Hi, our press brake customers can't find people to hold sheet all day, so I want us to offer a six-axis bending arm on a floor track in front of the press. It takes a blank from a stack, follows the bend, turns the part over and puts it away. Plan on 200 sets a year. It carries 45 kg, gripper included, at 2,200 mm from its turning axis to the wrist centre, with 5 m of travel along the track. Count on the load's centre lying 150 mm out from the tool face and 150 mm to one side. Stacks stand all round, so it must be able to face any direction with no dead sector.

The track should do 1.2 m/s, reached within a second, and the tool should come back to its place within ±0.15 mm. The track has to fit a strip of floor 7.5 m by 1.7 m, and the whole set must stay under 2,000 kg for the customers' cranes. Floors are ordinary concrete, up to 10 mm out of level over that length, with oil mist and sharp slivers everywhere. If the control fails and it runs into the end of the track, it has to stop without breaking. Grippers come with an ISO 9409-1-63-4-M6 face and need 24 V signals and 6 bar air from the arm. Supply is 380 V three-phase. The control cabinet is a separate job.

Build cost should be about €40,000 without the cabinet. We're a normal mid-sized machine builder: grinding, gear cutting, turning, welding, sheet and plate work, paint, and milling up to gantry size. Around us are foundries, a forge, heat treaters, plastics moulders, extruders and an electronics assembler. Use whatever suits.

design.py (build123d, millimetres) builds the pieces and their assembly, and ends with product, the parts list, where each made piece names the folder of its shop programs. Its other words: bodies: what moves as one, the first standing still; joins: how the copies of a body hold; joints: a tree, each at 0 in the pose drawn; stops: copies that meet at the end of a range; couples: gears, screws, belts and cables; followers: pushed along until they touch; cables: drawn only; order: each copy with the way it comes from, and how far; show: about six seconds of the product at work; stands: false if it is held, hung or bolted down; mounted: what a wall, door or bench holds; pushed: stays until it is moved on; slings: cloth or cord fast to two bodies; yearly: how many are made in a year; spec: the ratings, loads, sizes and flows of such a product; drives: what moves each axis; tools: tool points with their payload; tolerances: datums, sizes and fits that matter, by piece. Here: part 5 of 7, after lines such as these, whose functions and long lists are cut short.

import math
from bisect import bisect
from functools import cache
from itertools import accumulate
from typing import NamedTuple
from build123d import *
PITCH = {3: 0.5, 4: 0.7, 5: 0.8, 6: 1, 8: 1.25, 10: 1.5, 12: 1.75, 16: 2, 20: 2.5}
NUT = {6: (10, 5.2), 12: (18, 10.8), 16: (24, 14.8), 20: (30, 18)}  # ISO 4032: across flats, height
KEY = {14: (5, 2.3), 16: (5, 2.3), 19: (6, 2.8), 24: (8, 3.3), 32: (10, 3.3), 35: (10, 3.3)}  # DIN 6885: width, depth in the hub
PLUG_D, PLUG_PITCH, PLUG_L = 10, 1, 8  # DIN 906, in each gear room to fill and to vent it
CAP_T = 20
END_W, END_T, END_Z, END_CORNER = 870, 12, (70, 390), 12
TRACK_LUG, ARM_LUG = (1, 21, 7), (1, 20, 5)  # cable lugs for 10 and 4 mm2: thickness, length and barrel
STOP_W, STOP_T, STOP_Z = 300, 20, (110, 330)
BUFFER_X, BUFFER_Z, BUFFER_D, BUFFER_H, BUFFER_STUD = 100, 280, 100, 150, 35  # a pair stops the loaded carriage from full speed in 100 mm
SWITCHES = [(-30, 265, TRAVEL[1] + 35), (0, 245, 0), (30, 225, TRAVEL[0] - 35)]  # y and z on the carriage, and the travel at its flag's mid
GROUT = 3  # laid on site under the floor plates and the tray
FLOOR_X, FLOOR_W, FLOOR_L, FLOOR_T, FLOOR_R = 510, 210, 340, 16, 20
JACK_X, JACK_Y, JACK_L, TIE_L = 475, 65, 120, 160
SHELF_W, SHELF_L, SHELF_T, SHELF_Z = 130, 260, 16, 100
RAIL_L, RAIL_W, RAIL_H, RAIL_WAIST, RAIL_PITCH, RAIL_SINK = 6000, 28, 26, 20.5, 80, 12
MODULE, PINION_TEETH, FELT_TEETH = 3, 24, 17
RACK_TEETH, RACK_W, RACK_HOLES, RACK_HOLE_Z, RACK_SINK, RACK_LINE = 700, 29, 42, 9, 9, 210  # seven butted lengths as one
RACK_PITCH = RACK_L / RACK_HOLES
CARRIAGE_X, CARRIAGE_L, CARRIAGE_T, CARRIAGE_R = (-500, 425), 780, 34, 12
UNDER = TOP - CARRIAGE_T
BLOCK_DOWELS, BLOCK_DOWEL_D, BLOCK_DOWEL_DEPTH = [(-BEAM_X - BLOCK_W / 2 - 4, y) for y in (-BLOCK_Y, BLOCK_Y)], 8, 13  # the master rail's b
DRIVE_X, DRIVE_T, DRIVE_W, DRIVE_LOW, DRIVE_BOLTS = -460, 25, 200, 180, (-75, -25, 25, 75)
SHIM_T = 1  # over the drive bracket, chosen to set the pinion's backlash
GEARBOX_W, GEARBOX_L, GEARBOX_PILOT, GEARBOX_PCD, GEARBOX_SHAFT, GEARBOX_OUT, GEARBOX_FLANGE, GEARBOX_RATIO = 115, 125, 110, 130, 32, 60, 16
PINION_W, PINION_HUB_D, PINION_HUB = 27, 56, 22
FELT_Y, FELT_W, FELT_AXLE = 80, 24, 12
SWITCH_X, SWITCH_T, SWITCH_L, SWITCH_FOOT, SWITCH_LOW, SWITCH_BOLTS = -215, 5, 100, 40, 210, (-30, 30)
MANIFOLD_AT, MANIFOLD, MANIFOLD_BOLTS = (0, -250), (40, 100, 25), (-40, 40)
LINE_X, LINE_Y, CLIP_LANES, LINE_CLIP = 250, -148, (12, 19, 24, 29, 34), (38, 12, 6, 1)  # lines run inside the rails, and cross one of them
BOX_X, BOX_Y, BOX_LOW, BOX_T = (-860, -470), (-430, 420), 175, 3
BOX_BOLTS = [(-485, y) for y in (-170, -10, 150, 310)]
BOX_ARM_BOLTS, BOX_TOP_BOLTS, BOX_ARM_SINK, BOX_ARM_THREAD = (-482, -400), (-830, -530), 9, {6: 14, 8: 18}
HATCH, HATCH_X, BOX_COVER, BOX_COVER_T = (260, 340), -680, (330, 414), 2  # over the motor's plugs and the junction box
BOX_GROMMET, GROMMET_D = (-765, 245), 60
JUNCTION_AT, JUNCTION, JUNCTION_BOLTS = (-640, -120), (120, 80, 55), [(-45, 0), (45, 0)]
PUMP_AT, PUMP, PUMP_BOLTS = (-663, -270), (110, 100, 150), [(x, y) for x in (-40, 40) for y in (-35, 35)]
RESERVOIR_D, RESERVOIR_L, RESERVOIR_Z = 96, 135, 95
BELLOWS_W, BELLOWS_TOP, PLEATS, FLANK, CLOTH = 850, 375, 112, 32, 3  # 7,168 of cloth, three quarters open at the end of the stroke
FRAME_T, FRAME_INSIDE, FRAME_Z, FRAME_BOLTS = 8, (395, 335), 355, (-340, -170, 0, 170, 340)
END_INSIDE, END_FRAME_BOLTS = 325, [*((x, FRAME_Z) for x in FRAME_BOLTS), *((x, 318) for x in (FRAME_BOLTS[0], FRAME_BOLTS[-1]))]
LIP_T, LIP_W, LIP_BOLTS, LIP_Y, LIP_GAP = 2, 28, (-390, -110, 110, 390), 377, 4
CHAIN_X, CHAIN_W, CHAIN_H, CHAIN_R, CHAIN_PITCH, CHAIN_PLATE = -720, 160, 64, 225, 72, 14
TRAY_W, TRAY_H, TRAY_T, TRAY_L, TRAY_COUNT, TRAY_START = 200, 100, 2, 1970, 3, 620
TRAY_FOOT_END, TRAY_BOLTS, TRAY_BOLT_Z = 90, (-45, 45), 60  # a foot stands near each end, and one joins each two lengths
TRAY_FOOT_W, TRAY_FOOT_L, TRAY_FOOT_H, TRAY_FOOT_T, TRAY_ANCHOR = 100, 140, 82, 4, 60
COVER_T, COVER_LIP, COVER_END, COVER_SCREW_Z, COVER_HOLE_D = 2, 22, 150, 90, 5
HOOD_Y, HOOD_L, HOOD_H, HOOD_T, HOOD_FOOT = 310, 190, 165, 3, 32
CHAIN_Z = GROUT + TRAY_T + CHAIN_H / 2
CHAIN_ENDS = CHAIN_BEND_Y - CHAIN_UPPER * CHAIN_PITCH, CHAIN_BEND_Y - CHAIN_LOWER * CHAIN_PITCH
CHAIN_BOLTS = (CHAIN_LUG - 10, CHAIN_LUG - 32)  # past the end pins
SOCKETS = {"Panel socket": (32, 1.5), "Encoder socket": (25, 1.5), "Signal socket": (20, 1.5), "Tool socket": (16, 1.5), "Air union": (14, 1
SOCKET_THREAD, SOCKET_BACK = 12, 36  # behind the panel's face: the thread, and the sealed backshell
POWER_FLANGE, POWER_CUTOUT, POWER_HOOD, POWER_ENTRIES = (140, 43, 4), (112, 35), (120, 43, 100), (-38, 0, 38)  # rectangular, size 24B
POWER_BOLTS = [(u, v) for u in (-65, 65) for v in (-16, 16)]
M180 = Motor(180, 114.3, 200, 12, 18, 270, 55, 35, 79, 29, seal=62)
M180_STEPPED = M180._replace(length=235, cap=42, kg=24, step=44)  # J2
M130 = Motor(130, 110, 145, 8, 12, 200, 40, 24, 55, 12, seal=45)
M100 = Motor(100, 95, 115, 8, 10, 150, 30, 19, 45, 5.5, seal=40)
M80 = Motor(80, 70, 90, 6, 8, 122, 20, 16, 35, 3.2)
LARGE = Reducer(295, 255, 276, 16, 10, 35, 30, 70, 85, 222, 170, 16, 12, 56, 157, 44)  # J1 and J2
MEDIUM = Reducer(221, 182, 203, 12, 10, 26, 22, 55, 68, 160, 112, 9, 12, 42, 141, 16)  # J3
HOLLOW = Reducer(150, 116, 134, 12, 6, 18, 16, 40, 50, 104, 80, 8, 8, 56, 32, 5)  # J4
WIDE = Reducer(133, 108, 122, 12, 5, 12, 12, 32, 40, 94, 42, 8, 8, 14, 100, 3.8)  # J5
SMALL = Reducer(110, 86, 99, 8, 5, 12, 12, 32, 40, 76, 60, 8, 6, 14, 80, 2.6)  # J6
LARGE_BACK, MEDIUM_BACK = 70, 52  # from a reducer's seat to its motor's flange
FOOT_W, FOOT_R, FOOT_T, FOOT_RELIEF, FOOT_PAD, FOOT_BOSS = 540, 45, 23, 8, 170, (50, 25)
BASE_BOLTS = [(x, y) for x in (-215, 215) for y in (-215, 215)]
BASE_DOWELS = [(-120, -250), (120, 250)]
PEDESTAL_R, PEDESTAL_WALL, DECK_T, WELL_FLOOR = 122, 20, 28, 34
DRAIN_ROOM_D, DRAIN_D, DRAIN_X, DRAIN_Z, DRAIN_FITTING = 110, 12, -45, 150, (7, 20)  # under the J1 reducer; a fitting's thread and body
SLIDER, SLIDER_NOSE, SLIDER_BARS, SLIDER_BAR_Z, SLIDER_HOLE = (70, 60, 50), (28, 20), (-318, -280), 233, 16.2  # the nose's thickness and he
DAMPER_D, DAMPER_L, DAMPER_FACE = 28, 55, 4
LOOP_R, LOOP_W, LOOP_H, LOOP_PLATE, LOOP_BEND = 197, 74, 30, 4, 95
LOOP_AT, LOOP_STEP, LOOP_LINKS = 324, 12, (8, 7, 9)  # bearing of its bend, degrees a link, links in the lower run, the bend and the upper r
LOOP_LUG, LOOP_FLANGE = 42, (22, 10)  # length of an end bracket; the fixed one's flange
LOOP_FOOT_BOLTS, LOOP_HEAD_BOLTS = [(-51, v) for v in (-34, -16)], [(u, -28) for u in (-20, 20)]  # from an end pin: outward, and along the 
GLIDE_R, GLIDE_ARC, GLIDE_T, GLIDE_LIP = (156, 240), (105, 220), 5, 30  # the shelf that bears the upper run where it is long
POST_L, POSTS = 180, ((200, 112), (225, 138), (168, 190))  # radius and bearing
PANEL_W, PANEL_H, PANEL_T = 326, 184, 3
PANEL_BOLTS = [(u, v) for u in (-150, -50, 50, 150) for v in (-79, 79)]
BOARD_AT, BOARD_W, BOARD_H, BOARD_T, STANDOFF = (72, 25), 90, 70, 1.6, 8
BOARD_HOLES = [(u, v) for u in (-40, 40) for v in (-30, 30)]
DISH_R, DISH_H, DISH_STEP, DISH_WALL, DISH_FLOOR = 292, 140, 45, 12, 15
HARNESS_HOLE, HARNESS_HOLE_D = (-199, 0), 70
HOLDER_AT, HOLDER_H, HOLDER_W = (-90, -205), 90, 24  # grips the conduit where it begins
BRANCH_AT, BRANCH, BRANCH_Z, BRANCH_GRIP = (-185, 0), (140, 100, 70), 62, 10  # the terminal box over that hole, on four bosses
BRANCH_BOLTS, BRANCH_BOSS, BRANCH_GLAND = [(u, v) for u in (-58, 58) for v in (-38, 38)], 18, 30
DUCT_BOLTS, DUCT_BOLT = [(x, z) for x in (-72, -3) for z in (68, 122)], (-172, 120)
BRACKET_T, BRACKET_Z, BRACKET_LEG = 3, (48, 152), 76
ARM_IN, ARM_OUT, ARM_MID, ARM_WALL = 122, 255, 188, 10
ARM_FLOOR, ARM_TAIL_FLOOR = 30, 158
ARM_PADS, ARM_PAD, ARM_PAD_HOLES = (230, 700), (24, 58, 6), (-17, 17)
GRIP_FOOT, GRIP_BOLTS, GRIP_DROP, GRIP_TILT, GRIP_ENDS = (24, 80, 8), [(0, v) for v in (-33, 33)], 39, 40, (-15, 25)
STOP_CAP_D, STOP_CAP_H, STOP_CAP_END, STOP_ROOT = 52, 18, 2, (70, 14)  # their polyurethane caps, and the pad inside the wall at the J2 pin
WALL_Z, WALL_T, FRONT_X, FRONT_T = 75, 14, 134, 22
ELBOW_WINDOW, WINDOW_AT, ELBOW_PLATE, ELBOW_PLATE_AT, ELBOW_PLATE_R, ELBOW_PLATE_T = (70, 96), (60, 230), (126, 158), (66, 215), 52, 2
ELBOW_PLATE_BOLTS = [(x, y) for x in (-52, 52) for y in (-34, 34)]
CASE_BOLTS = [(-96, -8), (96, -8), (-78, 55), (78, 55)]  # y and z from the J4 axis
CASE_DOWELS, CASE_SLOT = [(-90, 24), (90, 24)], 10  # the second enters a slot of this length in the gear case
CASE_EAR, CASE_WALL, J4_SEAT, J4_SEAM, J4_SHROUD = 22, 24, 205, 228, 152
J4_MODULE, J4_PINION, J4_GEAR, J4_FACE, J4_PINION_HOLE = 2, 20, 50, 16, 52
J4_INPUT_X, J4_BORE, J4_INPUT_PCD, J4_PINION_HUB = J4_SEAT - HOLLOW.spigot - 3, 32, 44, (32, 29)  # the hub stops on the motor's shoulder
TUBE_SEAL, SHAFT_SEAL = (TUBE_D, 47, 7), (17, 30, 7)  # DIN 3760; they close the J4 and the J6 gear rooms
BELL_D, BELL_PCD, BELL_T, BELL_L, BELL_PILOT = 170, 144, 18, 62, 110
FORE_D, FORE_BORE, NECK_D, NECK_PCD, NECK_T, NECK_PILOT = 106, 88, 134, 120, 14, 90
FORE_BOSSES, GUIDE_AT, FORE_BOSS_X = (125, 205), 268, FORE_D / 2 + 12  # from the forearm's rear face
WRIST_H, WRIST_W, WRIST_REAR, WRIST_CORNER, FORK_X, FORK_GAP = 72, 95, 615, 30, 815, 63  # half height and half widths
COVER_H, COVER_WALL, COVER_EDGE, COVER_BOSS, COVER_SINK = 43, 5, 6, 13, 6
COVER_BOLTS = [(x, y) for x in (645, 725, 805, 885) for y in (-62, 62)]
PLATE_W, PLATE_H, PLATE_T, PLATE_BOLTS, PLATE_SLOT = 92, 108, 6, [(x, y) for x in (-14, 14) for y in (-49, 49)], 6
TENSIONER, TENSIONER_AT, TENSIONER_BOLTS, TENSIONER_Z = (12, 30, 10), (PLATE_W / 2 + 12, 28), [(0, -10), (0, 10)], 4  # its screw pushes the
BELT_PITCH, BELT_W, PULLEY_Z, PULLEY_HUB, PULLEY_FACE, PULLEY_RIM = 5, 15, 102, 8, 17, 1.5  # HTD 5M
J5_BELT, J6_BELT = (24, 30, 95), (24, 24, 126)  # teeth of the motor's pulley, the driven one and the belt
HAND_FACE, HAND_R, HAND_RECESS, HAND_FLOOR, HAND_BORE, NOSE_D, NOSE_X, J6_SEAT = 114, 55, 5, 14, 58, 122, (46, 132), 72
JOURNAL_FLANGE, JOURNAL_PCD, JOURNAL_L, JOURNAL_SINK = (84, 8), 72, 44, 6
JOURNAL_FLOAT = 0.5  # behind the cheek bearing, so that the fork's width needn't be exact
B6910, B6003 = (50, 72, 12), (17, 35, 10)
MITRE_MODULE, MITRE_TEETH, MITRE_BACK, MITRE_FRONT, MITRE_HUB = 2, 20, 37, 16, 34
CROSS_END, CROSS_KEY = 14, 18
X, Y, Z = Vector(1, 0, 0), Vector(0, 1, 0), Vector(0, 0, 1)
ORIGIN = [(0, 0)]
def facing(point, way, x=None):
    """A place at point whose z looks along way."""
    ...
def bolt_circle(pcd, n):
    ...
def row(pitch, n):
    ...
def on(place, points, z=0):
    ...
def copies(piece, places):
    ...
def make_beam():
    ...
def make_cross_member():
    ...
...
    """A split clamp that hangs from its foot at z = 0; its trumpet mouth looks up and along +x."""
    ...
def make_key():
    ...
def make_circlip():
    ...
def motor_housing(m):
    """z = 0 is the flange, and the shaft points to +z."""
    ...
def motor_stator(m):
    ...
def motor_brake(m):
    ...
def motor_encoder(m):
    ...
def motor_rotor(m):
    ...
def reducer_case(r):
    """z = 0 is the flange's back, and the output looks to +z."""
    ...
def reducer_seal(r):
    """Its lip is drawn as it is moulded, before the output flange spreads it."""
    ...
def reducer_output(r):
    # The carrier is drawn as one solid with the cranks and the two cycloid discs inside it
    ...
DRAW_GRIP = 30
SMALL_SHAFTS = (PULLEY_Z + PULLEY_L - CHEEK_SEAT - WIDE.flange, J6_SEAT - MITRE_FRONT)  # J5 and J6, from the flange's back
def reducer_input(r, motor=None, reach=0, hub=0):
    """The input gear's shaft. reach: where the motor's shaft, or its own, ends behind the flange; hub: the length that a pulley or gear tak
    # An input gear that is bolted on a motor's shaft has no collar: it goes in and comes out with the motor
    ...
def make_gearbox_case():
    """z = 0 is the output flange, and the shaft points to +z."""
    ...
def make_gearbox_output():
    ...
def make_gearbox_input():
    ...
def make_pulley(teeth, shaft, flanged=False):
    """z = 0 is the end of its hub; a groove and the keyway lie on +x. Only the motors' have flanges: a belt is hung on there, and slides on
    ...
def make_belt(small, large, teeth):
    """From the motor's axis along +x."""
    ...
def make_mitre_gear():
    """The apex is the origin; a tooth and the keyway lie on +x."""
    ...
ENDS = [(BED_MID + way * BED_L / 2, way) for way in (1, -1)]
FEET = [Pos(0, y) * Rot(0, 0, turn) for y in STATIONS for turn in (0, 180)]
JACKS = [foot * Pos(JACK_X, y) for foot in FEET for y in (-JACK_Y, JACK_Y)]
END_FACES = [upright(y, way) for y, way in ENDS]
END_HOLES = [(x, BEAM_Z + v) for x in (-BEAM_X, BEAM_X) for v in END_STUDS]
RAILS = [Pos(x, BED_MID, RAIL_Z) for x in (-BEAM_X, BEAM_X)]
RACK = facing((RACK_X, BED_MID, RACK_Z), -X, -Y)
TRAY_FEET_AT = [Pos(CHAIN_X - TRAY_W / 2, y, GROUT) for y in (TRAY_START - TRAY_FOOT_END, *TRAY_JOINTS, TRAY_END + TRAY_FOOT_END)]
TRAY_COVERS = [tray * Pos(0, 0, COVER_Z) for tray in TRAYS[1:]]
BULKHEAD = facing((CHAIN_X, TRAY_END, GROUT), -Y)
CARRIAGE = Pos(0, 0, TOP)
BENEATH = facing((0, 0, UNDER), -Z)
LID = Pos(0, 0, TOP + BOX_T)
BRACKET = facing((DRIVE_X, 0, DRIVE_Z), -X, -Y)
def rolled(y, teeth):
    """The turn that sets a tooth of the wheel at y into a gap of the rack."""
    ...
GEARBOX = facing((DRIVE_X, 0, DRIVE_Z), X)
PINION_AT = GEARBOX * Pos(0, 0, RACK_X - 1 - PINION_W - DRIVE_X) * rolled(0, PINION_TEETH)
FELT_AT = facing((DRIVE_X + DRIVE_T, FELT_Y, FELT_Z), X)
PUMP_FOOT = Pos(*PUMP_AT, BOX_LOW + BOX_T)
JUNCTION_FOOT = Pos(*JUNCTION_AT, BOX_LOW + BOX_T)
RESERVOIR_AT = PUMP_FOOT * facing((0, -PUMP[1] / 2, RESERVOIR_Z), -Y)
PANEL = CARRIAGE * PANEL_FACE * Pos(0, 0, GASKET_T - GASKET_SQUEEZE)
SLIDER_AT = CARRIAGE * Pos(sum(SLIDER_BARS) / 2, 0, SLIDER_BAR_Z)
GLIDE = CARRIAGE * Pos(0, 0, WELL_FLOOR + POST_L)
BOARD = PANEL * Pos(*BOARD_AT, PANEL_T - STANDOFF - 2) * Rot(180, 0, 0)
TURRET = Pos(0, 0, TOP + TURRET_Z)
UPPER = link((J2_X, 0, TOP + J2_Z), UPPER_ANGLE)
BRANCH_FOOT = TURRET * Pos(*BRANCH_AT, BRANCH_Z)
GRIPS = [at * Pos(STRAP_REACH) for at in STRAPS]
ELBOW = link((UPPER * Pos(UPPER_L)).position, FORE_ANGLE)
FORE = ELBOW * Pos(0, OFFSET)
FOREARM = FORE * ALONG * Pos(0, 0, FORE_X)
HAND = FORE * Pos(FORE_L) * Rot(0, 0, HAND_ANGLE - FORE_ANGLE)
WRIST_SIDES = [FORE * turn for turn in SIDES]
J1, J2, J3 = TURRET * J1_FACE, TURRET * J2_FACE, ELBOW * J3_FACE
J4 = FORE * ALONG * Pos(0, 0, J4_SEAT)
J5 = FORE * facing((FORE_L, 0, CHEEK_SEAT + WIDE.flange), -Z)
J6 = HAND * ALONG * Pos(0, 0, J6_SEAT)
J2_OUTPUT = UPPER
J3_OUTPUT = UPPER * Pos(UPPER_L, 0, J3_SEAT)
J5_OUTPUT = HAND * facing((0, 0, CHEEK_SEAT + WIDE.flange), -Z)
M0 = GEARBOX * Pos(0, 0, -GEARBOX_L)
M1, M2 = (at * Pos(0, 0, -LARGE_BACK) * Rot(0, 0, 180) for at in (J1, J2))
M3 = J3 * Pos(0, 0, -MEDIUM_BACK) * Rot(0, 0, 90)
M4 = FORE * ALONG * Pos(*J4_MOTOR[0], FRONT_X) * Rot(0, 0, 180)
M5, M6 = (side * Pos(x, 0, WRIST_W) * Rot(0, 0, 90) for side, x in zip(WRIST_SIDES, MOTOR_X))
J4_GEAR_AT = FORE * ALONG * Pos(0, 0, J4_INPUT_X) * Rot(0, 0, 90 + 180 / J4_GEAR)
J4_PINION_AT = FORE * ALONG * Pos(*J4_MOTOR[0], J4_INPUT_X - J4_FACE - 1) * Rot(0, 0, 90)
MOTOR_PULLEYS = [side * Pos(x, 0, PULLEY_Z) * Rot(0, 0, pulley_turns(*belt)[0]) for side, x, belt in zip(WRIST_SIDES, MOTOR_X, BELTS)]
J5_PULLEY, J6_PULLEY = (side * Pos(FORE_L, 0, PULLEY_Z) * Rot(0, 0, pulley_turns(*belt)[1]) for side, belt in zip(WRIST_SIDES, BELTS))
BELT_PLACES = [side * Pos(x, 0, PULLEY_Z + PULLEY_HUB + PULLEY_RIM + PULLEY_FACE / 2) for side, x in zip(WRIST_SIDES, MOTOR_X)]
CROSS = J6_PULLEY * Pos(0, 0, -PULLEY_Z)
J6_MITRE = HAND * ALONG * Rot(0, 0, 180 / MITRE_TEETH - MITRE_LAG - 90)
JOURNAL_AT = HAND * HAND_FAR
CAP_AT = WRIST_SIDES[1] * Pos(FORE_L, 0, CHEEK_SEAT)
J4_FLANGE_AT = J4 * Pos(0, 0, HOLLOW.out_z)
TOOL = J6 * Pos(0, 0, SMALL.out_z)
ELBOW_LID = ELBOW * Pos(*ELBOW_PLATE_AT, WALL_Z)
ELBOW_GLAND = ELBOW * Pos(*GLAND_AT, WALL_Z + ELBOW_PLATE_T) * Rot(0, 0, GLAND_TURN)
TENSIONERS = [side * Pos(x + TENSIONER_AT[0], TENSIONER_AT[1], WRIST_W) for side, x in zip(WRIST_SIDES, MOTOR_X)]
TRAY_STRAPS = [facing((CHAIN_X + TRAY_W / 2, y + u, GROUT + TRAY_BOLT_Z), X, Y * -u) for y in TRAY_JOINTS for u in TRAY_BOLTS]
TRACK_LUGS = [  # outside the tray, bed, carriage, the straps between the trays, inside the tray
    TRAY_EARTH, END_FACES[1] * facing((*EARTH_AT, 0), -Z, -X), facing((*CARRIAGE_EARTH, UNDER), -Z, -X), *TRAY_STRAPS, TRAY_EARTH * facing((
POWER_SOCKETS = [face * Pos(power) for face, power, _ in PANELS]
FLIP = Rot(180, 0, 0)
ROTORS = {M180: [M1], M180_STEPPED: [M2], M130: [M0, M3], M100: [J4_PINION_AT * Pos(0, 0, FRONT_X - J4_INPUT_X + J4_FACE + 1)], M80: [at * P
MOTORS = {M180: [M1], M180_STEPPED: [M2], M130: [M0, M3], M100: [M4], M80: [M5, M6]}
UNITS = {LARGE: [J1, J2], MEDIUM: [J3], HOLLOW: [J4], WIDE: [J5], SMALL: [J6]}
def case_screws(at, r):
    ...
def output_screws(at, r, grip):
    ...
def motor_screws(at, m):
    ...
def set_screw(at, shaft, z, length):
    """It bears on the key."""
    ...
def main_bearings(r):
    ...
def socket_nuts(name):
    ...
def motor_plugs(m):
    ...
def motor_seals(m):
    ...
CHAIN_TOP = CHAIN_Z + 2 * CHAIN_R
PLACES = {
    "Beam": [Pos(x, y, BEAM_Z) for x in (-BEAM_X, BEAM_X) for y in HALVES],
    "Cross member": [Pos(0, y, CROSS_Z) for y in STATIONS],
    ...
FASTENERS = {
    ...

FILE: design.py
    "Jack lock nut": ("ISO4035 M16", [at * Pos(0, 0, SHELF_Z + SHELF_T) for at in JACKS]),
    "Tie stud": ("ROD M16x160", [foot * Pos(JACK_X, 0, GROUT + TIE_L) for foot in FEET]),
    "Tie nut": ("ISO4032 M16", [foot * Pos(JACK_X, 0, SHELF_Z + SHELF_T) for foot in FEET]),
    "End stud": ("ROD M20x90", [at for face in END_FACES for at in on(face, END_HOLES, 90 - CAP_T)]),
    "End nut": ("ISO4032 M20", [at for face in END_FACES for at in on(face, END_HOLES, END_T)]),
    "End lock nut": ("ISO4035 M20", [at for face in END_FACES for at in on(face, END_HOLES, END_T + NUT[20][1])]),
    "End frame screw": ("ISO7380 M6x20", [at for face in END_FACES for at in on(face, END_FRAME_BOLTS, END_T)]),
    "Buffer nut": ("ISO4032 M12", [at * Pos(0, 0, -STOP_T) * FLIP for at in PLACES["Buffer"]]),
    "Earth nut": ("ISO4032 M6", [TRACK_LUGS[-1] * Pos(0, 0, TRACK_LUG[0]), *(at * Pos(0, 0, -TRAY_T) * FLIP for at in TRAY_STRAPS)]),
    "Rail screw": ("ISO4762 M8x25", [rail * Pos(0, y, RAIL_H - RAIL_SINK) for rail in RAILS for y in RAIL_HOLES]),
    "Rack screw": ("ISO4762 M8x30", [RACK * Pos(x, RACK_HOLE_Z, RACK_W - RACK_SINK) for x in row(RACK_PITCH, RACK_HOLES)]),
    "Tray screw": ("ISO7380 M6x16", [foot * facing((-TRAY_FOOT_T, u, TRAY_BOLT_Z), -X) for foot in TRAY_FEET_AT for u in TRAY_BOLTS]),
    "Tray nut": ("ISO4032 M6", [foot * facing((TRAY_T, u, TRAY_BOLT_Z), X) for foot in TRAY_FEET_AT for u in TRAY_BOLTS]),
    "Tray cover screw": ("ISO7380 M4x8", [cover * facing((side * (TRAY_W / 2 + COVER_T), y, z), X * side) for cover in TRAY_COVERS for side in (-1, 1) for y, z in COVER_SCREWS]),
    "Power socket screw": ("ISO4762 M4x10", [at for socket in POWER_SOCKETS for at in on(socket, POWER_BOLTS, POWER_FLANGE[2])]),
    "Chain foot screw": ("ISO7380 M6x16", [facing((CHAIN_X - TRAY_W / 2, CHAIN_ENDS[1] - u, CHAIN_Z), -X) for u in CHAIN_BOLTS]),
    "Chain head screw": ("ISO7380 M6x16", [facing((CHAIN_X + side * (CHAIN_W / 2 + HOOD_T), CHAIN_ENDS[0] - u, CHAIN_TOP), X * side) for side in (-1, 1) for u in CHAIN_BOLTS]),
    "Block screw": ("ISO4762 M10x35", on(CARRIAGE, BLOCK_BOLTS, -CARRIAGE_SINK)),
    "Block dowel": ("ISO2338 8x20", on(BENEATH, [(x, -y) for x, y in BLOCK_DOWELS], 1 - BLOCK_DOWEL_DEPTH)),
    "Hanger screw": ("ISO4762 M10x40", on(CARRIAGE, HANGER_BOLTS + STRIKER_BOLTS, -CARRIAGE_SINK)),
    "Frame screw": ("ISO7380 M6x12", on(CARRIAGE, FRAME_SCREWS, LIP_T)),
    "Lid screw": ("ISO7380 M6x12", on(LID, BOX_BOLTS)),
    "Box arm screw": ("ISO4762 M8x40", on(CARRIAGE, BOX_ARM_SCREWS, -BOX_ARM_SINK)),
    "Box cover screw": ("ISO7380 M6x16", on(LID, BOX_TOP_SCREWS, BOX_COVER_T)),
    "Hood screw": ("ISO7380 M6x16", on(LID, HOOD_SCREWS, HOOD_T)),
    "Hood nut": ("ISO4032 M6", [at * FLIP for at in on(CARRIAGE, HOOD_SCREWS)]),
    "Box floor screw": ("ISO7380 M6x12", on(PUMP_FOOT * FLIP, PUMP_BOLTS, BOX_T) + on(JUNCTION_FOOT * FLIP, JUNCTION_BOLTS, BOX_T)),
    "Box post screw": ("ISO7380 M6x12", on(facing((0, 0, BOX_LOW), -Z), BOX_POST_SCREWS)),
    "Switch screw": ("ISO4762 M6x16", on(BENEATH, [(x, -y) for x, y in SWITCH_SCREWS], SWITCH_T)),
    "Switch nut": ("ISO4035 M12x1", [facing((SWITCH_X + SWITCH_T, y, z), X) for y, z, _ in SWITCHES]),
    "Manifold screw": ("ISO4762 M6x35", on(BENEATH, [(x, -y) for x, y in MANIFOLD_SCREWS], MANIFOLD[2])),
    "Line clip screw": ("ISO7380 M6x12", [at * Pos(0, 0, LINE_CLIP[3]) for at in PLACES["Line clip"]]),
    "Gearbox screw": ("ISO4762 M8x30", on(BRACKET * FLIP, bolt_circle(GEARBOX_PCD, 4), DRIVE_T - DRIVE_SINK)),
    "Track motor screw": ("ISO4762 M8x25", motor_screws(M0, M130)),
    "Track pinion set screw": ("ISO4026 M8x8", [set_screw(PINION_AT, GEARBOX_SHAFT, -PINION_HUB / 2, 8)]),
    "Base dowel": ("ISO2338 12x40", on(CARRIAGE, BASE_DOWELS, -22)),
    "Base bolt": ("ISO4762 M20x55", on(CARRIAGE, BASE_BOLTS, FOOT_BOSS[1])),
    "Slider bar": ("ISO4762 M16x300", on(CARRIAGE * EAR_FACE, [(x, 0) for x in SLIDER_BARS])),
    "Shelf screw": ("ISO10642 M6x16", on(GLIDE, POST_HOLES, GLIDE_T)),
    "Loop foot screw": ("ISO4762 M6x20", [CARRIAGE * at * Pos(0, 0, LOOP_FLANGE[1]) for at in LOOP_FOOT_HOLES]),
    "Loop head screw": ("ISO4762 M6x25", [TURRET * at for at in LOOP_HEAD_HOLES]),
    "Turret box screw": ("ISO4762 M6x20", on(BRANCH_FOOT, BRANCH_BOLTS, BRANCH_GRIP)),
    "Turret cover screw": ("ISO7380 M5x10", on(TURRET, DISH_COVER_BOLTS, DISH_H)),
    "Panel screw": ("ISO7380 M6x16", on(PANEL, PANEL_BOLTS, PANEL_T)),
    "Standoff": ("STANDOFF M3x10", on(PANEL * Pos(0, 0, PANEL_T) * FLIP, [(u, -v) for u, v in BOARD_STANDOFFS])),
    "Board screw": ("ISO4762 M3x8", on(BOARD, BOARD_HOLES, BOARD_T)),
    "J1 case screw": ("ISO4762 M10x50", case_screws(J1, LARGE)),
    "J1 output screw": ("ISO4762 M12x50", output_screws(J1, LARGE, DECK_T)),
    "J1 motor screw": ("ISO4762 M12x35", motor_screws(M1, M180)),
    "J1 draw bolt": ("ISO4762 M8x45", [M1 * Pos(0, 0, M180.shaft_l + DRAW_GRIP)]),
    "J2 case screw": ("ISO4762 M10x50", case_screws(J2, LARGE)),
    "J2 output screw": ("ISO4762 M12x50", output_screws(J2_OUTPUT, LARGE, ARM_FLOOR)),
    "J2 motor screw": ("ISO4762 M12x35", motor_screws(M2, M180)),
    "J2 draw bolt": ("ISO4762 M8x45", [M2 * Pos(0, 0, M180.shaft_l + DRAW_GRIP)]),
    "Bracket screw": ("ISO7380 M6x12", on(TURRET * DUCT_FACE, DUCT_BOLTS, BRACKET_T)),
    "Bracket bolt": ("ISO7380 M10x16", on(TURRET * DUCT_FACE, [DUCT_BOLT], BRACKET_T)),
    "Clamp screw": ("ISO4762 M6x14", [at for clamp in GRIPS for at in on(clamp * FLIP, GRIP_BOLTS, GRIP_FOOT[2])]),
    "Clamp bracket screw": ("ISO7380 M6x25", on(UPPER, ARM_PAD_SCREWS, ARM_OUT + ARM_PAD[2])),
    "Stop cap screw": ("ISO7380 M8x16", [UPPER * at * Pos(0, 0, STOP_CAP_END) for at in CAP_SEATS]),
    "J3 case screw": ("ISO4762 M10x40", case_screws(J3, MEDIUM)),
    "J3 output screw": ("ISO4762 M12x50", output_screws(J3_OUTPUT, MEDIUM, ARM_FLOOR)),
    "J3 motor screw": ("ISO4762 M8x25", motor_screws(M3, M130)),
    "J3 draw bolt": ("ISO4762 M8x45", [M3 * Pos(0, 0, M130.shaft_l + DRAW_GRIP)]),
    "Elbow plate screw": ("ISO7380 M5x8", on(ELBOW_LID, ELBOW_PLATE_BOLTS, ELBOW_PLATE_T)),
    "Gear case dowel": ("ISO2338 8x20", on(ELBOW * ELBOW_FRONT, CASE_DOWELS, -10)),
    "Gear case screw": ("ISO4762 M10x35", on(ELBOW * ELBOW_FRONT, CASE_BOLTS, CASE_EAR)),
    "J4 case screw": ("ISO4762 M6x25", case_screws(J4, HOLLOW)),
    "J4 output screw": ("ISO4762 M8x25", output_screws(J4, HOLLOW, J4_FLANGE_GRIP)),
    "J4 motor screw": ("ISO4762 M8x25", motor_screws(M4, M100)),
    "J4 gear screw": ("ISO4762 M4x25", on(J4_GEAR_AT * FLIP, bolt_circle(J4_INPUT_PCD, 6), J4_FACE)),
    "J4 pinion set screw": ("ISO4026 M5x4", [set_screw(J4_PINION_AT, M100.shaft, -J4_PINION_HUB[1] / 2, 4)]),
    "Forearm screw": ("ISO4762 M8x30", on(FOREARM, BELL_BOLTS, BELL_T)),
    "Clock dowel": ("ISO2338 6x16", on(FOREARM, BELL_DOWEL, -8) + on(FOREARM, NECK_DOWEL, FORE_LENGTH - 8)),
    "Neck screw": ("ISO4762 M6x25", on(FOREARM * FLIP, bolt_circle(NECK_PCD, 8), NECK_T - FORE_LENGTH)),
    "J5 case screw": ("ISO4762 M5x25", on(J5 * FLIP, bolt_circle(WIDE.pcd, WIDE.n))),
    "J5 output screw": ("ISO4762 M8x25", output_screws(J5_OUTPUT, WIDE, HAND_FLOOR)),
    "Cap screw": ("ISO4762 M5x25", on(CAP_AT, bolt_circle(SMALL.pcd, SMALL.n), SMALL.flange)),
    "Journal screw": ("ISO4762 M5x16", on(JOURNAL_AT, bolt_circle(JOURNAL_PCD, 6), JOURNAL_FLANGE[1])),
    "J6 case screw": ("ISO4762 M5x20", case_screws(J6, SMALL)),
    "J6 output screw": ("ISO4762 M6x30", output_screws(J6, SMALL, TOOL_GRIP)),
    "Wrist motor screw": ("ISO4762 M6x14", motor_screws(M5, M80) + motor_screws(M6, M80)),
    "Motor plate screw": ("ISO4762 M5x16", [at for side, x in zip(WRIST_SIDES, MOTOR_X) for at in on(side * Pos(x), PLATE_BOLTS, WRIST_W + PLATE_T)]),
    "Tension block screw": ("ISO4762 M4x20", [at for lug in TENSIONERS for at in on(lug, TENSIONER_BOLTS, TENSIONER[2])]),
    "Tension screw": ("ISO4026 M4x20", [lug * facing((PLATE_W / 2 + 20 - TENSIONER_AT[0], 0, TENSIONER_Z), X) for lug in TENSIONERS]),
    "Motor pulley set screw": ("ISO4026 M4x4", [set_screw(at, M80.shaft, PULLEY_HUB / 2, 4) for at in MOTOR_PULLEYS]),
    "Driven pulley set screw": ("ISO4026 M4x5", [set_screw(at, CROSS_END, PULLEY_HUB / 2, 5) for at in (J5_PULLEY, J6_PULLEY)]),
    "Mitre set screw": ("ISO4026 M5x6", [set_screw(at, CROSS_END, MITRE_BACK - 7, 6) for at in (CROSS, J6_MITRE)]),

    "Cover screw": ("ISO4762 M5x50", [at for side in WRIST_SIDES for at in on(side, COVER_BOLTS, WRIST_W + COVER_H - COVER_SINK)]),
}


def fasteners(name):
    size, places = FASTENERS[name]
    return [at * standard(size) for at in places]


if __name__ == "__main__":
    bellows_start = CARRIAGE_L / 2 + 2 * LIP_T
    assembly = Compound(children=[
        *copies(make_beam(), PLACES["Beam"]),  # Beam
        *copies(make_cross_member(), PLACES["Cross member"]),  # Cross member
        *copies(make_wall_rib(), PLACES["Wall rib"]),  # Wall rib
        *copies(make_beam_cap(), PLACES["Beam cap"]),  # Beam cap
        *copies(make_rail_seat(), PLACES["Rail seat"]),  # Rail seat
        *copies(make_rack_seat(), PLACES["Rack seat"]),  # Rack seat
        *copies(make_bellows_ledge(), PLACES["Bellows ledge"]),  # Bellows ledge
        *copies(make_stop_plate(), PLACES["Stop plate"]),  # Stop plate
        *copies(make_switch_flag(), PLACES["Switch flag"]),  # Switch flag
        *copies(make_foot_shelf(), PLACES["Foot shelf"]),  # Foot shelf
        *copies(make_foot_back(), PLACES["Foot back"]),  # Foot back
        *copies(make_foot_gusset(), PLACES["Foot gusset"]),  # Foot gusset
        *copies(make_foot_rib(), PLACES["Foot rib"]),  # Foot rib
        *copies(make_floor_plate(), PLACES["Floor plate"]),  # Floor plate
        *copies(make_anchor(16, FLOOR_T), PLACES["Floor anchor"]),  # Floor anchor
        *copies(make_end_plate(), PLACES["End plate"]),  # End plate
        *copies(make_end_frame(), PLACES["End frame"]),  # End frame
        *copies(make_buffer(), PLACES["Buffer"]),  # Buffer
        *copies(make_rail(), PLACES["Rail"]),  # Rail
        RACK * make_rack(),  # Rack-1
        *copies(make_chain_tray(), PLACES["Chain tray"]),  # Chain tray
        *copies(make_tray_foot(), PLACES["Tray foot"]),  # Tray foot
        *copies(make_anchor(12, TRAY_FOOT_T), PLACES["Tray anchor"]),  # Tray anchor
        *copies(make_tray_cover(), PLACES["Tray cover"]),  # Tray cover
        BULKHEAD * make_tray_bulkhead(),  # Tray bulkhead-1
        *copies(make_earth_lug(*TRACK_LUG), PLACES["Earth lug"]),  # Earth lug
        *copies(make_earth_lug(*ARM_LUG), PLACES["Arm earth lug"]),  # Arm earth lug
        *copies(make_earth_screw(), PLACES["Earth screw"]),  # Earth screw
        Pos(CHAIN_X) * make_drag_chain(),  # Drag chain-1
        Pos(CHAIN_X, CHAIN_ENDS[0], CHAIN_TOP) * make_chain_head(),  # Chain head-1
        Pos(0, bellows_start) * make_bellows(ENDS[0][0] - FRAME_T - bellows_start),  # Rear bellows-1
        Pos(0, ENDS[1][0] + FRAME_T) * make_bellows(-ENDS[1][0] - FRAME_T - bellows_start),  # Front bellows-1
        *copies(make_runner_block(), PLACES["Runner block"]),  # Runner block
        CARRIAGE * make_carriage_plate(),  # Carriage plate-1
        *copies(make_carriage_frame(), PLACES["Carriage frame"]),  # Carriage frame
        *copies(make_striker(), PLACES["Striker"]),  # Striker
        make_switch_bracket(),  # Switch bracket-1
        *copies(make_proximity_switch(), PLACES["Proximity switch"]),  # Proximity switch
        Pos(*MANIFOLD_AT, UNDER) * make_manifold(),  # Grease manifold-1
        *copies(make_line_clip(), PLACES["Line clip"]),  # Line clip
        BRACKET * make_drive_bracket(),  # Drive bracket-1
        Pos(DRIVE_X + DRIVE_T / 2, 0, UNDER - SHIM_T) * make_mesh_shim(),  # Mesh shim-1
        GEARBOX * make_gearbox_case(),  # Gearbox case-1
        GEARBOX * rolled(0, PINION_TEETH) * make_gearbox_output(),  # Gearbox output-1
        GEARBOX * make_gearbox_input(),  # Gearbox input-1
        PINION_AT * make_track_pinion(),  # Track pinion-1
        FELT_AT * make_felt_axle(),  # Felt axle-1
        FELT_AT * Pos(0, 0, FELT_GAP) * rolled(FELT_Y, FELT_TEETH) * make_felt_pinion(),  # Felt pinion-1
        *copies(make_box_arm(), PLACES["Box arm"]),  # Box arm
        make_box_shell(),  # Box shell-1
        CARRIAGE * make_box_lid(),  # Box lid-1
        LID * make_box_cover(),  # Box cover-1
        CARRIAGE * Pos(*BOX_GROMMET) * make_grommet(GROMMET_D, BOX_T),  # Grommet-1
        LID * Pos(CHAIN_X, HOOD_Y) * make_chain_hood(),  # Chain hood-1
        JUNCTION_FOOT * make_junction_box(),  # Junction box-1
        PUMP_FOOT * make_pump(),  # Grease pump-1
        RESERVOIR_AT * make_reservoir(),  # Grease reservoir-1
        RESERVOIR_AT * Pos(0, 0, RESERVOIR_L) * make_reservoir_cap(),  # Reservoir cap-1
        CARRIAGE * make_base(),  # Base-1
        SLIDER_AT * make_stop_slider(),  # Stop slider-1
        *copies(make_crash_damper(), PLACES["Crash damper"]),  # Crash damper
        *copies(make_drain_fitting(), PLACES["Drain fitting"]),  # Drain fitting
        *copies(make_shelf_post(), PLACES["Shelf post"]),  # Shelf post
        GLIDE * make_loop_shelf(),  # Loop shelf-1
        CARRIAGE * make_loop_chain(),  # Loop chain-1
        CARRIAGE * LOOP_HEAD * make_loop_head(),  # Loop head-1
        CARRIAGE * PANEL_FACE * make_panel_gasket(),  # Panel gasket-1
        PANEL * make_connector_panel(),  # Connector panel-1
        *copies(make_power_socket(), PLACES["Power socket"]),  # Power socket
        *copies(make_panel_socket("Panel socket"), PLACES["Panel socket"]),  # Panel socket
        *copies(make_panel_socket("Encoder socket"), PLACES["Encoder socket"]),  # Encoder socket
        *copies(make_panel_socket("Signal socket"), PLACES["Signal socket"]),  # Signal socket
        *copies(make_panel_socket("Tool socket"), PLACES["Tool socket"]),  # Tool socket
        *copies(make_air_union(), PLACES["Air union"]),  # Air union
        *socket_nuts("Panel socket"),  # Panel socket nut
        *socket_nuts("Encoder socket"),  # Encoder socket nut
        *socket_nuts("Signal socket"),  # Signal socket nut
        *socket_nuts("Tool socket"),  # Tool socket nut
        *socket_nuts("Air union"),  # Air union nut
        BOARD * make_battery_board(),  # Battery board-1
        TURRET * make_turret(),  # Turret-1
        TURRET * make_cable_bracket(),  # Cable bracket-1
        TURRET * Pos(*HARNESS_HOLE) * make_grommet(HARNESS_HOLE_D, DISH_FLOOR),  # Turret grommet-1
        TURRET * Pos(*HOLDER_AT, DISH_FLOOR) * make_harness_holder(),  # Harness holder-1
        BRANCH_FOOT * make_turret_box(),  # Turret box-1
        TURRET * Pos(0, 0, DISH_COVER_Z) * make_turret_cover(),  # Turret cover-1
        *copies(make_gland(), PLACES["Harness gland"]),  # Harness gland
        ELBOW_GLAND * make_elbow_gland(),  # Elbow gland-1
        *copies(make_lock_nut(GLAND_THREAD), PLACES["Gland nut"]),  # Gland nut
        UPPER * make_upper_arm(),  # Upper arm-1
        *copies(make_stop_cap(), PLACES["Stop cap"]),  # Stop cap
        *fasteners("Stop cap screw"),  # Stop cap screw
        *copies(make_clamp_bracket(), PLACES["Clamp bracket"]),  # Clamp bracket
        *copies(make_conduit_clamp(), PLACES["Conduit clamp"]),  # Conduit clamp
        *copies(make_diamond_pin(LARGE), PLACES["Output dowel"]),  # Output dowel
        *copies(make_diamond_pin(WIDE), PLACES["Wrist dowel"]),  # Wrist dowel
        *copies(make_grease_plug(), PLACES["Grease plug"]),  # Grease plug
        ELBOW * make_elbow_housing(),  # Elbow housing-1
        *copies(make_user_socket(), PLACES["User socket"]),  # User socket
        *copies(make_air_union(), PLACES["Air outlet"]),  # Air outlet
        ELBOW_LID * make_elbow_plate(),  # Elbow plate-1
        FORE * make_gear_case(),  # Gear case-1
        FORE * ALONG * Pos(0, 0, FRONT_X) * make_cable_tube(),  # Cable tube-1
        J4_PINION_AT * make_j4_pinion(),  # J4 pinion-1
        J4_GEAR_AT * make_j4_gear(),  # J4 gear-1
        J4_FLANGE_AT * make_j4_flange(),  # J4 flange-1
        J4_FLANGE_AT * Pos(0, 0, J4_SEAL_Z + TUBE_SEAL[2]) * FLIP * make_lip_seal(*TUBE_SEAL),  # Tube seal-1
        FOREARM * make_forearm(),  # Forearm-1
        FOREARM * facing((FORE_BOSS_X, 0, GUIDE_AT), X, Z) * make_hose_guide(),  # Hose guide-1
        FORE * make_wrist_housing(),  # Wrist housing-1
        *copies(make_wrist_cover(), PLACES["Wrist cover"]),  # Wrist cover
        *copies(make_motor_plate(), PLACES["Motor plate"]),  # Motor plate
        *copies(make_tension_block(), PLACES["Tension block"]),  # Tension block
        *copies(make_pulley(J5_BELT[0], M80.shaft, True), PLACES["Motor pulley"]),  # Motor pulley
        J5_PULLEY * make_pulley(J5_BELT[1], CROSS_END),  # J5 pulley-1
        J6_PULLEY * make_pulley(J6_BELT[1], CROSS_END),  # J6 pulley-1
        BELT_PLACES[0] * make_belt(*J5_BELT),  # J5 belt-1
        BELT_PLACES[1] * make_belt(*J6_BELT),  # J6 belt-1
        HAND * make_hand(),  # Hand-1
        JOURNAL_AT * make_hand_journal(),  # Hand journal-1
        JOURNAL_AT * Pos(0, 0, SHAFT_SEAL_Z + SHAFT_SEAL[2]) * FLIP * make_lip_seal(*SHAFT_SEAL),  # Shaft seal-1
        CAP_AT * make_bearing_cap(),  # Bearing cap-1
        JOURNAL_AT * Pos(0, 0, JOURNAL_SHOULDER + JOURNAL_FLOAT) * inner_ring(B6910),  # Cheek bearing inner-1
        CAP_AT * Pos(0, 0, -B6910[2]) * outer_ring(B6910),  # Cheek bearing outer-1
        *copies(inner_ring(B6003), PLACES["Shaft bearing inner"]),  # Shaft bearing inner
        *copies(outer_ring(B6003), PLACES["Shaft bearing outer"]),  # Shaft bearing outer
        CROSS * make_cross_shaft(),  # Cross shaft-1
        *copies(make_key(), PLACES["Key"]),  # Key
        CROSS * Pos(0, 0, CLIP_Z) * make_circlip(),  # Circlip-1
        *copies(make_mitre_gear(), PLACES["Mitre gear"]),  # Mitre gear
        TOOL * make_tool_flange(),  # Tool flange-1
        *copies(motor_housing(M180), MOTORS[M180]),  # Large motor housing
        *copies(motor_stator(M180), MOTORS[M180]),  # Large motor stator
        *copies(motor_brake(M180), MOTORS[M180]),  # Large motor brake
        *copies(motor_encoder(M180), MOTORS[M180]),  # Large motor encoder
        *copies(motor_rotor(M180), ROTORS[M180]),  # Large motor rotor
        *motor_plugs(M180),  # Large motor plug
        *motor_seals(M180),  # Large motor seal
        *copies(motor_housing(M180_STEPPED), MOTORS[M180_STEPPED]),  # J2 motor housing
        *copies(motor_stator(M180_STEPPED), MOTORS[M180_STEPPED]),  # J2 motor stator
        *copies(motor_brake(M180_STEPPED), MOTORS[M180_STEPPED]),  # J2 motor brake
        *copies(motor_encoder(M180_STEPPED), MOTORS[M180_STEPPED]),  # J2 motor encoder
        *copies(motor_rotor(M180_STEPPED), ROTORS[M180_STEPPED]),  # J2 motor rotor
        *motor_plugs(M180_STEPPED),  # J2 motor plug
        *motor_seals(M180_STEPPED),  # J2 motor seal
        *copies(motor_housing(M130), MOTORS[M130]),  # Medium motor housing
        *copies(motor_stator(M130), MOTORS[M130]),  # Medium motor stator
        *copies(motor_brake(M130), MOTORS[M130]),  # Medium motor brake
        *copies(motor_encoder(M130), MOTORS[M130]),  # Medium motor encoder
        *copies(motor_rotor(M130), ROTORS[M130]),  # Medium motor rotor
        *motor_plugs(M130),  # Medium motor plug
        *motor_seals(M130),  # Medium motor seal
        *copies(motor_housing(M100), MOTORS[M100]),  # J4 motor housing
        *copies(motor_stator(M100), MOTORS[M100]),  # J4 motor stator
        *copies(motor_brake(M100), MOTORS[M100]),  # J4 motor brake
        *copies(motor_encoder(M100), MOTORS[M100]),  # J4 motor encoder
        *copies(motor_rotor(M100), ROTORS[M100]),  # J4 motor rotor
        *motor_plugs(M100),  # J4 motor plug
        *motor_seals(M100),  # J4 motor seal
        *copies(motor_housing(M80), MOTORS[M80]),  # Wrist motor housing
        *copies(motor_stator(M80), MOTORS[M80]),  # Wrist motor stator
        *copies(motor_brake(M80), MOTORS[M80]),  # Wrist motor brake
        *copies(motor_encoder(M80), MOTORS[M80]),  # Wrist motor encoder
        *copies(motor_rotor(M80), ROTORS[M80]),  # Wrist motor rotor
        *motor_plugs(M80),  # Wrist motor plug
        *copies(reducer_case(LARGE), UNITS[LARGE]),  # Large reducer case
        *copies(reducer_seal(LARGE), UNITS[LARGE]),  # Large reducer seal
        *main_bearings(LARGE),  # Large reducer bearing
        *copies(reducer_output(LARGE), [J1, J2_OUTPUT]),  # Large reducer output
        *copies(reducer_case(MEDIUM), UNITS[MEDIUM]),  # J3 reducer case
        *copies(reducer_seal(MEDIUM), UNITS[MEDIUM]),  # J3 reducer seal
        *main_bearings(MEDIUM),  # J3 reducer bearing
        *copies(reducer_output(MEDIUM), [J3_OUTPUT]),  # J3 reducer output
        *copies(reducer_case(HOLLOW), UNITS[HOLLOW]),  # J4 reducer case
        *copies(reducer_seal(HOLLOW), UNITS[HOLLOW]),  # J4 reducer seal
        *main_bearings(HOLLOW),  # J4 reducer bearing
        *copies(reducer_output(HOLLOW), [J4]),  # J4 reducer output
        *copies(reducer_case(WIDE), UNITS[WIDE]),  # J5 reducer case
        *copies(reducer_seal(WIDE), UNITS[WIDE]),  # J5 reducer seal
        *main_bearings(WIDE),  # J5 reducer bearing
        *copies(reducer_output(WIDE), [J5_OUTPUT]),  # J5 reducer output
        *copies(reducer_case(SMALL), UNITS[SMALL]),  # Wrist reducer case
        *copies(reducer_seal(SMALL), UNITS[SMALL]),  # Wrist reducer seal
        *main_bearings(SMALL),  # Wrist reducer bearing
        *copies(reducer_output(SMALL), [J6]),  # Wrist reducer output
        *copies(reducer_input(LARGE, M180, LARGE_BACK - M180.shaft_l), [at * Pos(0, 0, LARGE_BACK) for at in (M1, M2)]),  # Large reducer input
        M3 * Pos(0, 0, MEDIUM_BACK) * reducer_input(MEDIUM, M130, MEDIUM_BACK - M130.shaft_l),  # J3 reducer input-1
        J4_GEAR_AT * Pos(0, 0, J4_SEAT - J4_INPUT_X) * reducer_input(HOLLOW),  # J4 reducer input-1
        J5_PULLEY * Pos(0, 0, PULLEY_L - SMALL_SHAFTS[0]) * FLIP * reducer_input(WIDE, None, SMALL_SHAFTS[0], PULLEY_L),  # J5 reducer input-1
        J6_MITRE * Pos(0, 0, J6_SEAT) * reducer_input(SMALL, None, SMALL_SHAFTS[1], MITRE_BACK - MITRE_FRONT),  # J6 reducer input-1
        *fasteners("Jack screw"),  # Jack screw
        *fasteners("Jack lock nut"),  # Jack lock nut
        *fasteners("Tie stud"),  # Tie stud
        *fasteners("Tie nut"),  # Tie nut
        *fasteners("End stud"),  # End stud
        *fasteners("End nut"),  # End nut
        *fasteners("End lock nut"),  # End lock nut
        *fasteners("End frame screw"),  # End frame screw
        *fasteners("Buffer nut"),  # Buffer nut
        *fasteners("Earth nut"),  # Earth nut
        *fasteners("Rail screw"),  # Rail screw
        *fasteners("Rack screw"),  # Rack screw
        *fasteners("Tray screw"),  # Tray screw
        *fasteners("Tray nut"),  # Tray nut
        *fasteners("Tray cover screw"),  # Tray cover screw
        *fasteners("Power socket screw"),  # Power socket screw
        *fasteners("Chain foot screw"),  # Chain foot screw
        *fasteners("Chain head screw"),  # Chain head screw
        *fasteners("Block screw"),  # Block screw
        *fasteners("Block dowel"),  # Block dowel
        *fasteners("Hanger screw"),  # Hanger screw
        *fasteners("Frame screw"),  # Frame screw
        *fasteners("Lid screw"),  # Lid screw
        *fasteners("Box arm screw"),  # Box arm screw
        *fasteners("Box cover screw"),  # Box cover screw
        *fasteners("Hood screw"),  # Hood screw
        *fasteners("Hood nut"),  # Hood nut
        *fasteners("Box floor screw"),  # Box floor screw
        *fasteners("Box post screw"),  # Box post screw
        *fasteners("Switch screw"),  # Switch screw
        *fasteners("Switch nut"),  # Switch nut
        *fasteners("Manifold screw"),  # Manifold screw
        *fasteners("Line clip screw"),  # Line clip screw
        *fasteners("Gearbox screw"),  # Gearbox screw
        *fasteners("Track motor screw"),  # Track motor screw
        *fasteners("Track pinion set screw"),  # Track pinion set screw
        *fasteners("Base dowel"),  # Base dowel
        *fasteners("Base bolt"),  # Base bolt
        *fasteners("Slider bar"),  # Slider bar
        *fasteners("Shelf screw"),  # Shelf screw
        *fasteners("Loop foot screw"),  # Loop foot screw
        *fasteners("Loop head screw"),  # Loop head screw
        *fasteners("Turret box screw"),  # Turret box screw
        *fasteners("Turret cover screw"),  # Turret cover screw
        *fasteners("Panel screw"),  # Panel screw
        *fasteners("Standoff"),  # Standoff
        *fasteners("Board screw"),  # Board screw
        *fasteners("J1 case screw"),  # J1 case screw
        *fasteners("J1 output screw"),  # J1 output screw
        *fasteners("J1 motor screw"),  # J1 motor screw
        *fasteners("J1 draw bolt"),  # J1 draw bolt
        *fasteners("J2 case screw"),  # J2 case screw
        *fasteners("J2 output screw"),  # J2 output screw
        *fasteners("J2 motor screw"),  # J2 motor screw
        *fasteners("J2 draw bolt"),  # J2 draw bolt
        *fasteners("Bracket screw"),  # Bracket screw
        *fasteners("Bracket bolt"),  # Bracket bolt
        *fasteners("Clamp screw"),  # Clamp screw
        *fasteners("Clamp bracket screw"),  # Clamp bracket screw
        *fasteners("J3 case screw"),  # J3 case screw
        *fasteners("J3 output screw"),  # J3 output screw
        *fasteners("J3 motor screw"),  # J3 motor screw
        *fasteners("J3 draw bolt"),  # J3 draw bolt
        *fasteners("Elbow plate screw"),  # Elbow plate screw
        *fasteners("Gear case dowel"),  # Gear case dowel
        *fasteners("Gear case screw"),  # Gear case screw
        *fasteners("J4 case screw"),  # J4 case screw
        *fasteners("J4 output screw"),  # J4 output screw
        *fasteners("J4 motor screw"),  # J4 motor screw
        *fasteners("J4 gear screw"),  # J4 gear screw
        *fasteners("J4 pinion set screw"),  # J4 pinion set screw
        *fasteners("Forearm screw"),  # Forearm screw
        *fasteners("Clock dowel"),  # Clock dowel
        *fasteners("Neck screw"),  # Neck screw
        *fasteners("J5 case screw"),  # J5 case screw
        *fasteners("J5 output screw"),  # J5 output screw
        *fasteners("Cap screw"),  # Cap screw
        *fasteners("Journal screw"),  # Journal screw
        *fasteners("J6 case screw"),  # J6 case screw
        *fasteners("J6 output screw"),  # J6 output screw
        *fasteners("Wrist motor screw"),  # Wrist motor screw
        *fasteners("Motor plate screw"),  # Motor plate screw
        *fasteners("Tension block screw"),  # Tension block screw
        *fasteners("Tension screw"),  # Tension screw
        *fasteners("Motor pulley set screw"),  # Motor pulley set screw
        *fasteners("Driven pulley set screw"),  # Driven pulley set screw
        *fasteners("Mitre set screw"),  # Mitre set screw
        *fasteners("Cover screw"),  # Cover screw
    ])


# ======== The product ========
YELLOW, BLACK = "#f5a800 paint", "black paint"
S235, IRON, DUCTILE, A356 = "mild steel S235", "cast iron", "ductile iron", "aluminium A356"
# The foundry solution-treats and ages the A356 castings to T6 before they are machined
# Cut edges of plates and sheets too large for the tumbler are brushed round to 0.3 before coating
MADE = {
    "Beam": (S235, BLACK), "Cross member": (S235, BLACK), "Beam cap": (S235, BLACK), "Rail seat": (S235, BLACK), "Rack seat": (S235, BLACK),
    "Bellows ledge": (S235, BLACK), "Stop plate": (S235, BLACK), "Switch flag": (S235, BLACK), "Foot shelf": (S235, BLACK), "Foot gusset": (S235, BLACK),
    "Floor plate": (S235, "zinc steel"), "End plate": (S235, BLACK), "End frame": (S235, BLACK), "Chain tray": (S235, BLACK), "Tray foot": (S235, BLACK),
    "Tray bulkhead": (S235, BLACK), "Tray cover": ("galvanised steel DX51D", "zinc steel"), "Carriage plate": (S235, YELLOW), "Carriage frame": (S235, YELLOW), "Striker": (S235, "blackened steel"),
    "Switch bracket": (S235, "zinc steel"), "Drive bracket": (S235, "blackened steel"), "Track pinion": ("case-hardening steel 16MnCr5", "ground steel"),
    "Box shell": (S235, BLACK), "Box lid": (S235, BLACK), "Chain hood": (S235, BLACK),
    "Base": (IRON, YELLOW), "Panel gasket": ("foam", "black foam"), "Connector panel": (S235, YELLOW), "Battery board": ("FR4", "green"),
    "Turret": (DUCTILE, YELLOW), "Cable bracket": (S235, YELLOW), "Upper arm": (DUCTILE, YELLOW), "Elbow housing": (DUCTILE, YELLOW), "Elbow plate": (S235, BLACK),
    "Gear case": (A356, YELLOW), "Cable tube": ("aluminium 6061-T6", "dark grey anodised aluminium"), "J4 pinion": ("case-hardening steel 16MnCr5", "ground steel"),
    "J4 gear": ("case-hardening steel 16MnCr5", "ground steel"), "J4 flange": ("steel C45", YELLOW), "Forearm": (A356, YELLOW), "Wrist housing": (A356, YELLOW),
    "Wrist cover": (A356, YELLOW), "Motor plate": (S235, "zinc steel"), "Hand": (A356, YELLOW), "Hand journal": ("steel C45", "blackened steel"),
    "Bearing cap": ("steel C45", "blackened steel"), "Cross shaft": ("alloy steel 42CrMo4", "bright steel"), "Tool flange": ("alloy steel 42CrMo4", "blackened steel"),
    "Mesh shim": ("steel DC01", "bright steel"), "Wall rib": (S235, BLACK), "Foot back": (S235, BLACK), "Foot rib": (S235, BLACK), "Box arm": (S235, BLACK), "Box cover": (S235, BLACK),
    "Stop slider": ("steel C45", "zinc steel"), "Tension block": (S235, "zinc steel"),
    "Loop shelf": (S235, "zinc steel"), "Turret cover": (S235, YELLOW), "Clamp bracket": (S235, "zinc steel"),
}


def bought(name, material, finish, grams, *threads, **words):
    return {"bought": name, "material": material, "finish": finish, "grams": round(grams), **({"threads": [t for group in threads for t in group]} if threads else {}), **words}


def threads(m, z0, z1, points=ORIGIN, male=False, pitch=None, at=Location()):
    return [{"male": male, "d": m, "pitch": pitch or PITCH[m], "from": list((at * Pos(u, v, z0)).position), "to": list((at * Pos(u, v, z1)).position)} for u, v in points]


def motor_pieces(prefix, m, rating):
    name = f"AC servo motor {m.frame} frame, {rating}, 380 V, with {'shaft oil seal, ' if m.seal else ''}24 V brake, thermal protector and 17-bit absolute encoder"
    end = (threads(8, m.shaft_l, m.shaft_l - 22),) if m.shaft > 20 else ()
    return {
        f"{prefix} motor housing": bought(name, "aluminium", BLACK, 230 * m.kg), f"{prefix} motor stator": bought(name, "electrical steel", "copper", 400 * m.kg),
        f"{prefix} motor rotor": bought(name, "steel", "bright steel", 220 * m.kg, *end), f"{prefix} motor brake": bought(name, "steel", "zinc steel", 130 * m.kg),
        f"{prefix} motor encoder": bought(name, "aluminium", "grey plastic", 10 * m.kg), f"{prefix} motor plug": bought(name, "zinc", "nickel", 4 if m is M80 else 5 * m.kg),
        **({f"{prefix} motor seal": bought(name, "rubber NBR", "black rubber", m.seal / 3)} if m.seal else {})}


def reducer_pieces(prefix, r, rating, inputs):
    name = f"cycloidal reducer {r.flange_d}, {r.ratio} to 1, {rating}, with main bearings and output seal"
    input_threads = (threads(4, J4_INPUT_X - J4_SEAT, J4_INPUT_X - J4_SEAT + 11, bolt_circle(J4_INPUT_PCD, 6)),) if r is HOLLOW else ()
    case, bearing, output = (380, 80, 430) if r is HOLLOW else (300, 20, 630)  # grams in each kilogram
    return {
        f"{prefix} reducer case": bought(name, "alloy steel", "grey steel", case * r.kg), f"{prefix} reducer seal": bought(name, "rubber NBR", "black rubber", 2 * r.kg),
        f"{prefix} reducer bearing": bought(name, "bearing steel", "ground steel", bearing * r.kg),
        f"{prefix} reducer output": bought(name, "alloy steel", "bright steel", output * r.kg, threads(r.out_m, r.out_z, r.out_z - 2 * r.out_m, bolt_circle(r.out_pcd, r.out_n))),
        **{f"{one} reducer input": bought(name, "alloy steel", "ground steel", 28 * r.kg, *input_threads) for one in inputs}}


def pulley_piece(teeth, shaft, form=""):
    return bought(f"timing pulley HTD 5M, {teeth} teeth, 15 mm belt, bore {shaft}, keyway{form}", "aluminium", "aluminium", 2.6 * teeth, threads(4, 15, shaft / 2 + KEY[shaft][1], at=facing((0, 0, PULLEY_HUB / 2), X)))


GUIDE = "profile rail and carriages 30, flanged, 6000 long, 38.7 kN, with side grease ports and hole caps"
PLANETARY = f"planetary gearbox 115, {GEARBOX_RATIO} to 1, 230 N m, low backlash"
SHOULDER_RATING = "4.5 kW, 28.4 N m at 20 A and 1500 rpm, 86 V per 1000 rpm, up to 3300 rpm for a short time, 70 A plug"
LUBRICATOR = "electric grease lubricator 24 V 15 W, 0.7 litre"
FELT = "felt lubricating pinion module 3, 17 teeth, on its axle"
ROTARY_CHAIN = f"rotary drag chain {LOOP_H} x {LOOP_W}, radius {LOOP_BEND}, on a circle of {2 * LOOP_R}, {sum(LOOP_LINKS)} links, with separators and strain-relief end brackets"
BELLOWS = f"pleated way cover 850 x 74, {PLEATS} pleats {FLANK} deep, 280 to 5550 long"
SOCKET_KINDS = {  # what each carries, and its grams
    "Panel socket": ("3 phases 600 V 30 A, earth and 4 signal poles", 260), "Encoder socket": ("37 poles, 30 V, screened", 150), "Signal socket": ("19 poles, 30 V, screened", 90), "Tool socket": ("12 poles, 30 V 2 A", 50)}


def socket_thread(name, male=True):
    d, pitch = SOCKETS[name]
    return threads(d, 0, -SOCKET_THREAD if male else 6, male=male, pitch=pitch)


BOUGHT = {
    "Floor anchor": bought("wedge anchor M16x190 with nut and washer", "steel", "brass", 120, threads(16, 0, -FLOOR_T - GROUT, male=True)),
    "Tray anchor": bought("wedge anchor M12x100 with nut and washer", "steel", "brass", 45, threads(12, 0, -TRAY_FOOT_T - GROUT, male=True)),
    "Buffer": bought("cellular polyurethane buffer 100 x 150 M12, stud 35 mm, 1.2 kJ", "TPU", "black rubber", 700, threads(12, 0, -BUFFER_STUD, male=True)),
    "Stop cap": bought("polyurethane stop cap 95 Shore A on a steel disc with a 9 mm hole, for 36 mm round, 52 across, 18 high", "TPU", "black rubber", 50),
    "Crash damper": bought(f"crash damper {DAMPER_D} x {DAMPER_L} for a 16 mm bar, single use, polyurethane face, 28 kN over 38 mm, 1.05 kJ", "steel", "zinc steel", 60),

    "Drain fitting": bought("straight push-in fitting for 10 mm tube, taper thread M10x1", "brass", "nickel", 24, threads(PLUG_D, 0, -DRAIN_FITTING[0], male=True, pitch=PLUG_PITCH)),
    "Shelf post": bought(f"hexagon spacer M6, male and female, 10 across flats, {POST_L} long", "steel", "zinc steel", 120, threads(6, 0, -10, male=True), threads(6, POST_L, POST_L - 14)),
    "Loop chain": bought(ROTARY_CHAIN, "PA6-GF30", "#3a3b3d plastic", 600),
    "Loop head": bought(ROTARY_CHAIN, "PA6-GF30", "#3a3b3d plastic", 70, threads(6, LOOP_HEAD_TOP, LOOP_HEAD_TOP - 12, LOOP_HEAD_BOLTS)),
    "Turret box": bought("sealed terminal box 140 x 100 x 70, terminals 690 V 76 A, earth bar, split entry frame, 4 cable glands, 3 keyed sockets with their plugs and an air union", "aluminium", "light grey paint", 1400),
    "Conduit clamp": bought("split conduit clamp for 36 mm with trumpet mouth, on an angle foot", "PA6", "black plastic", 60),
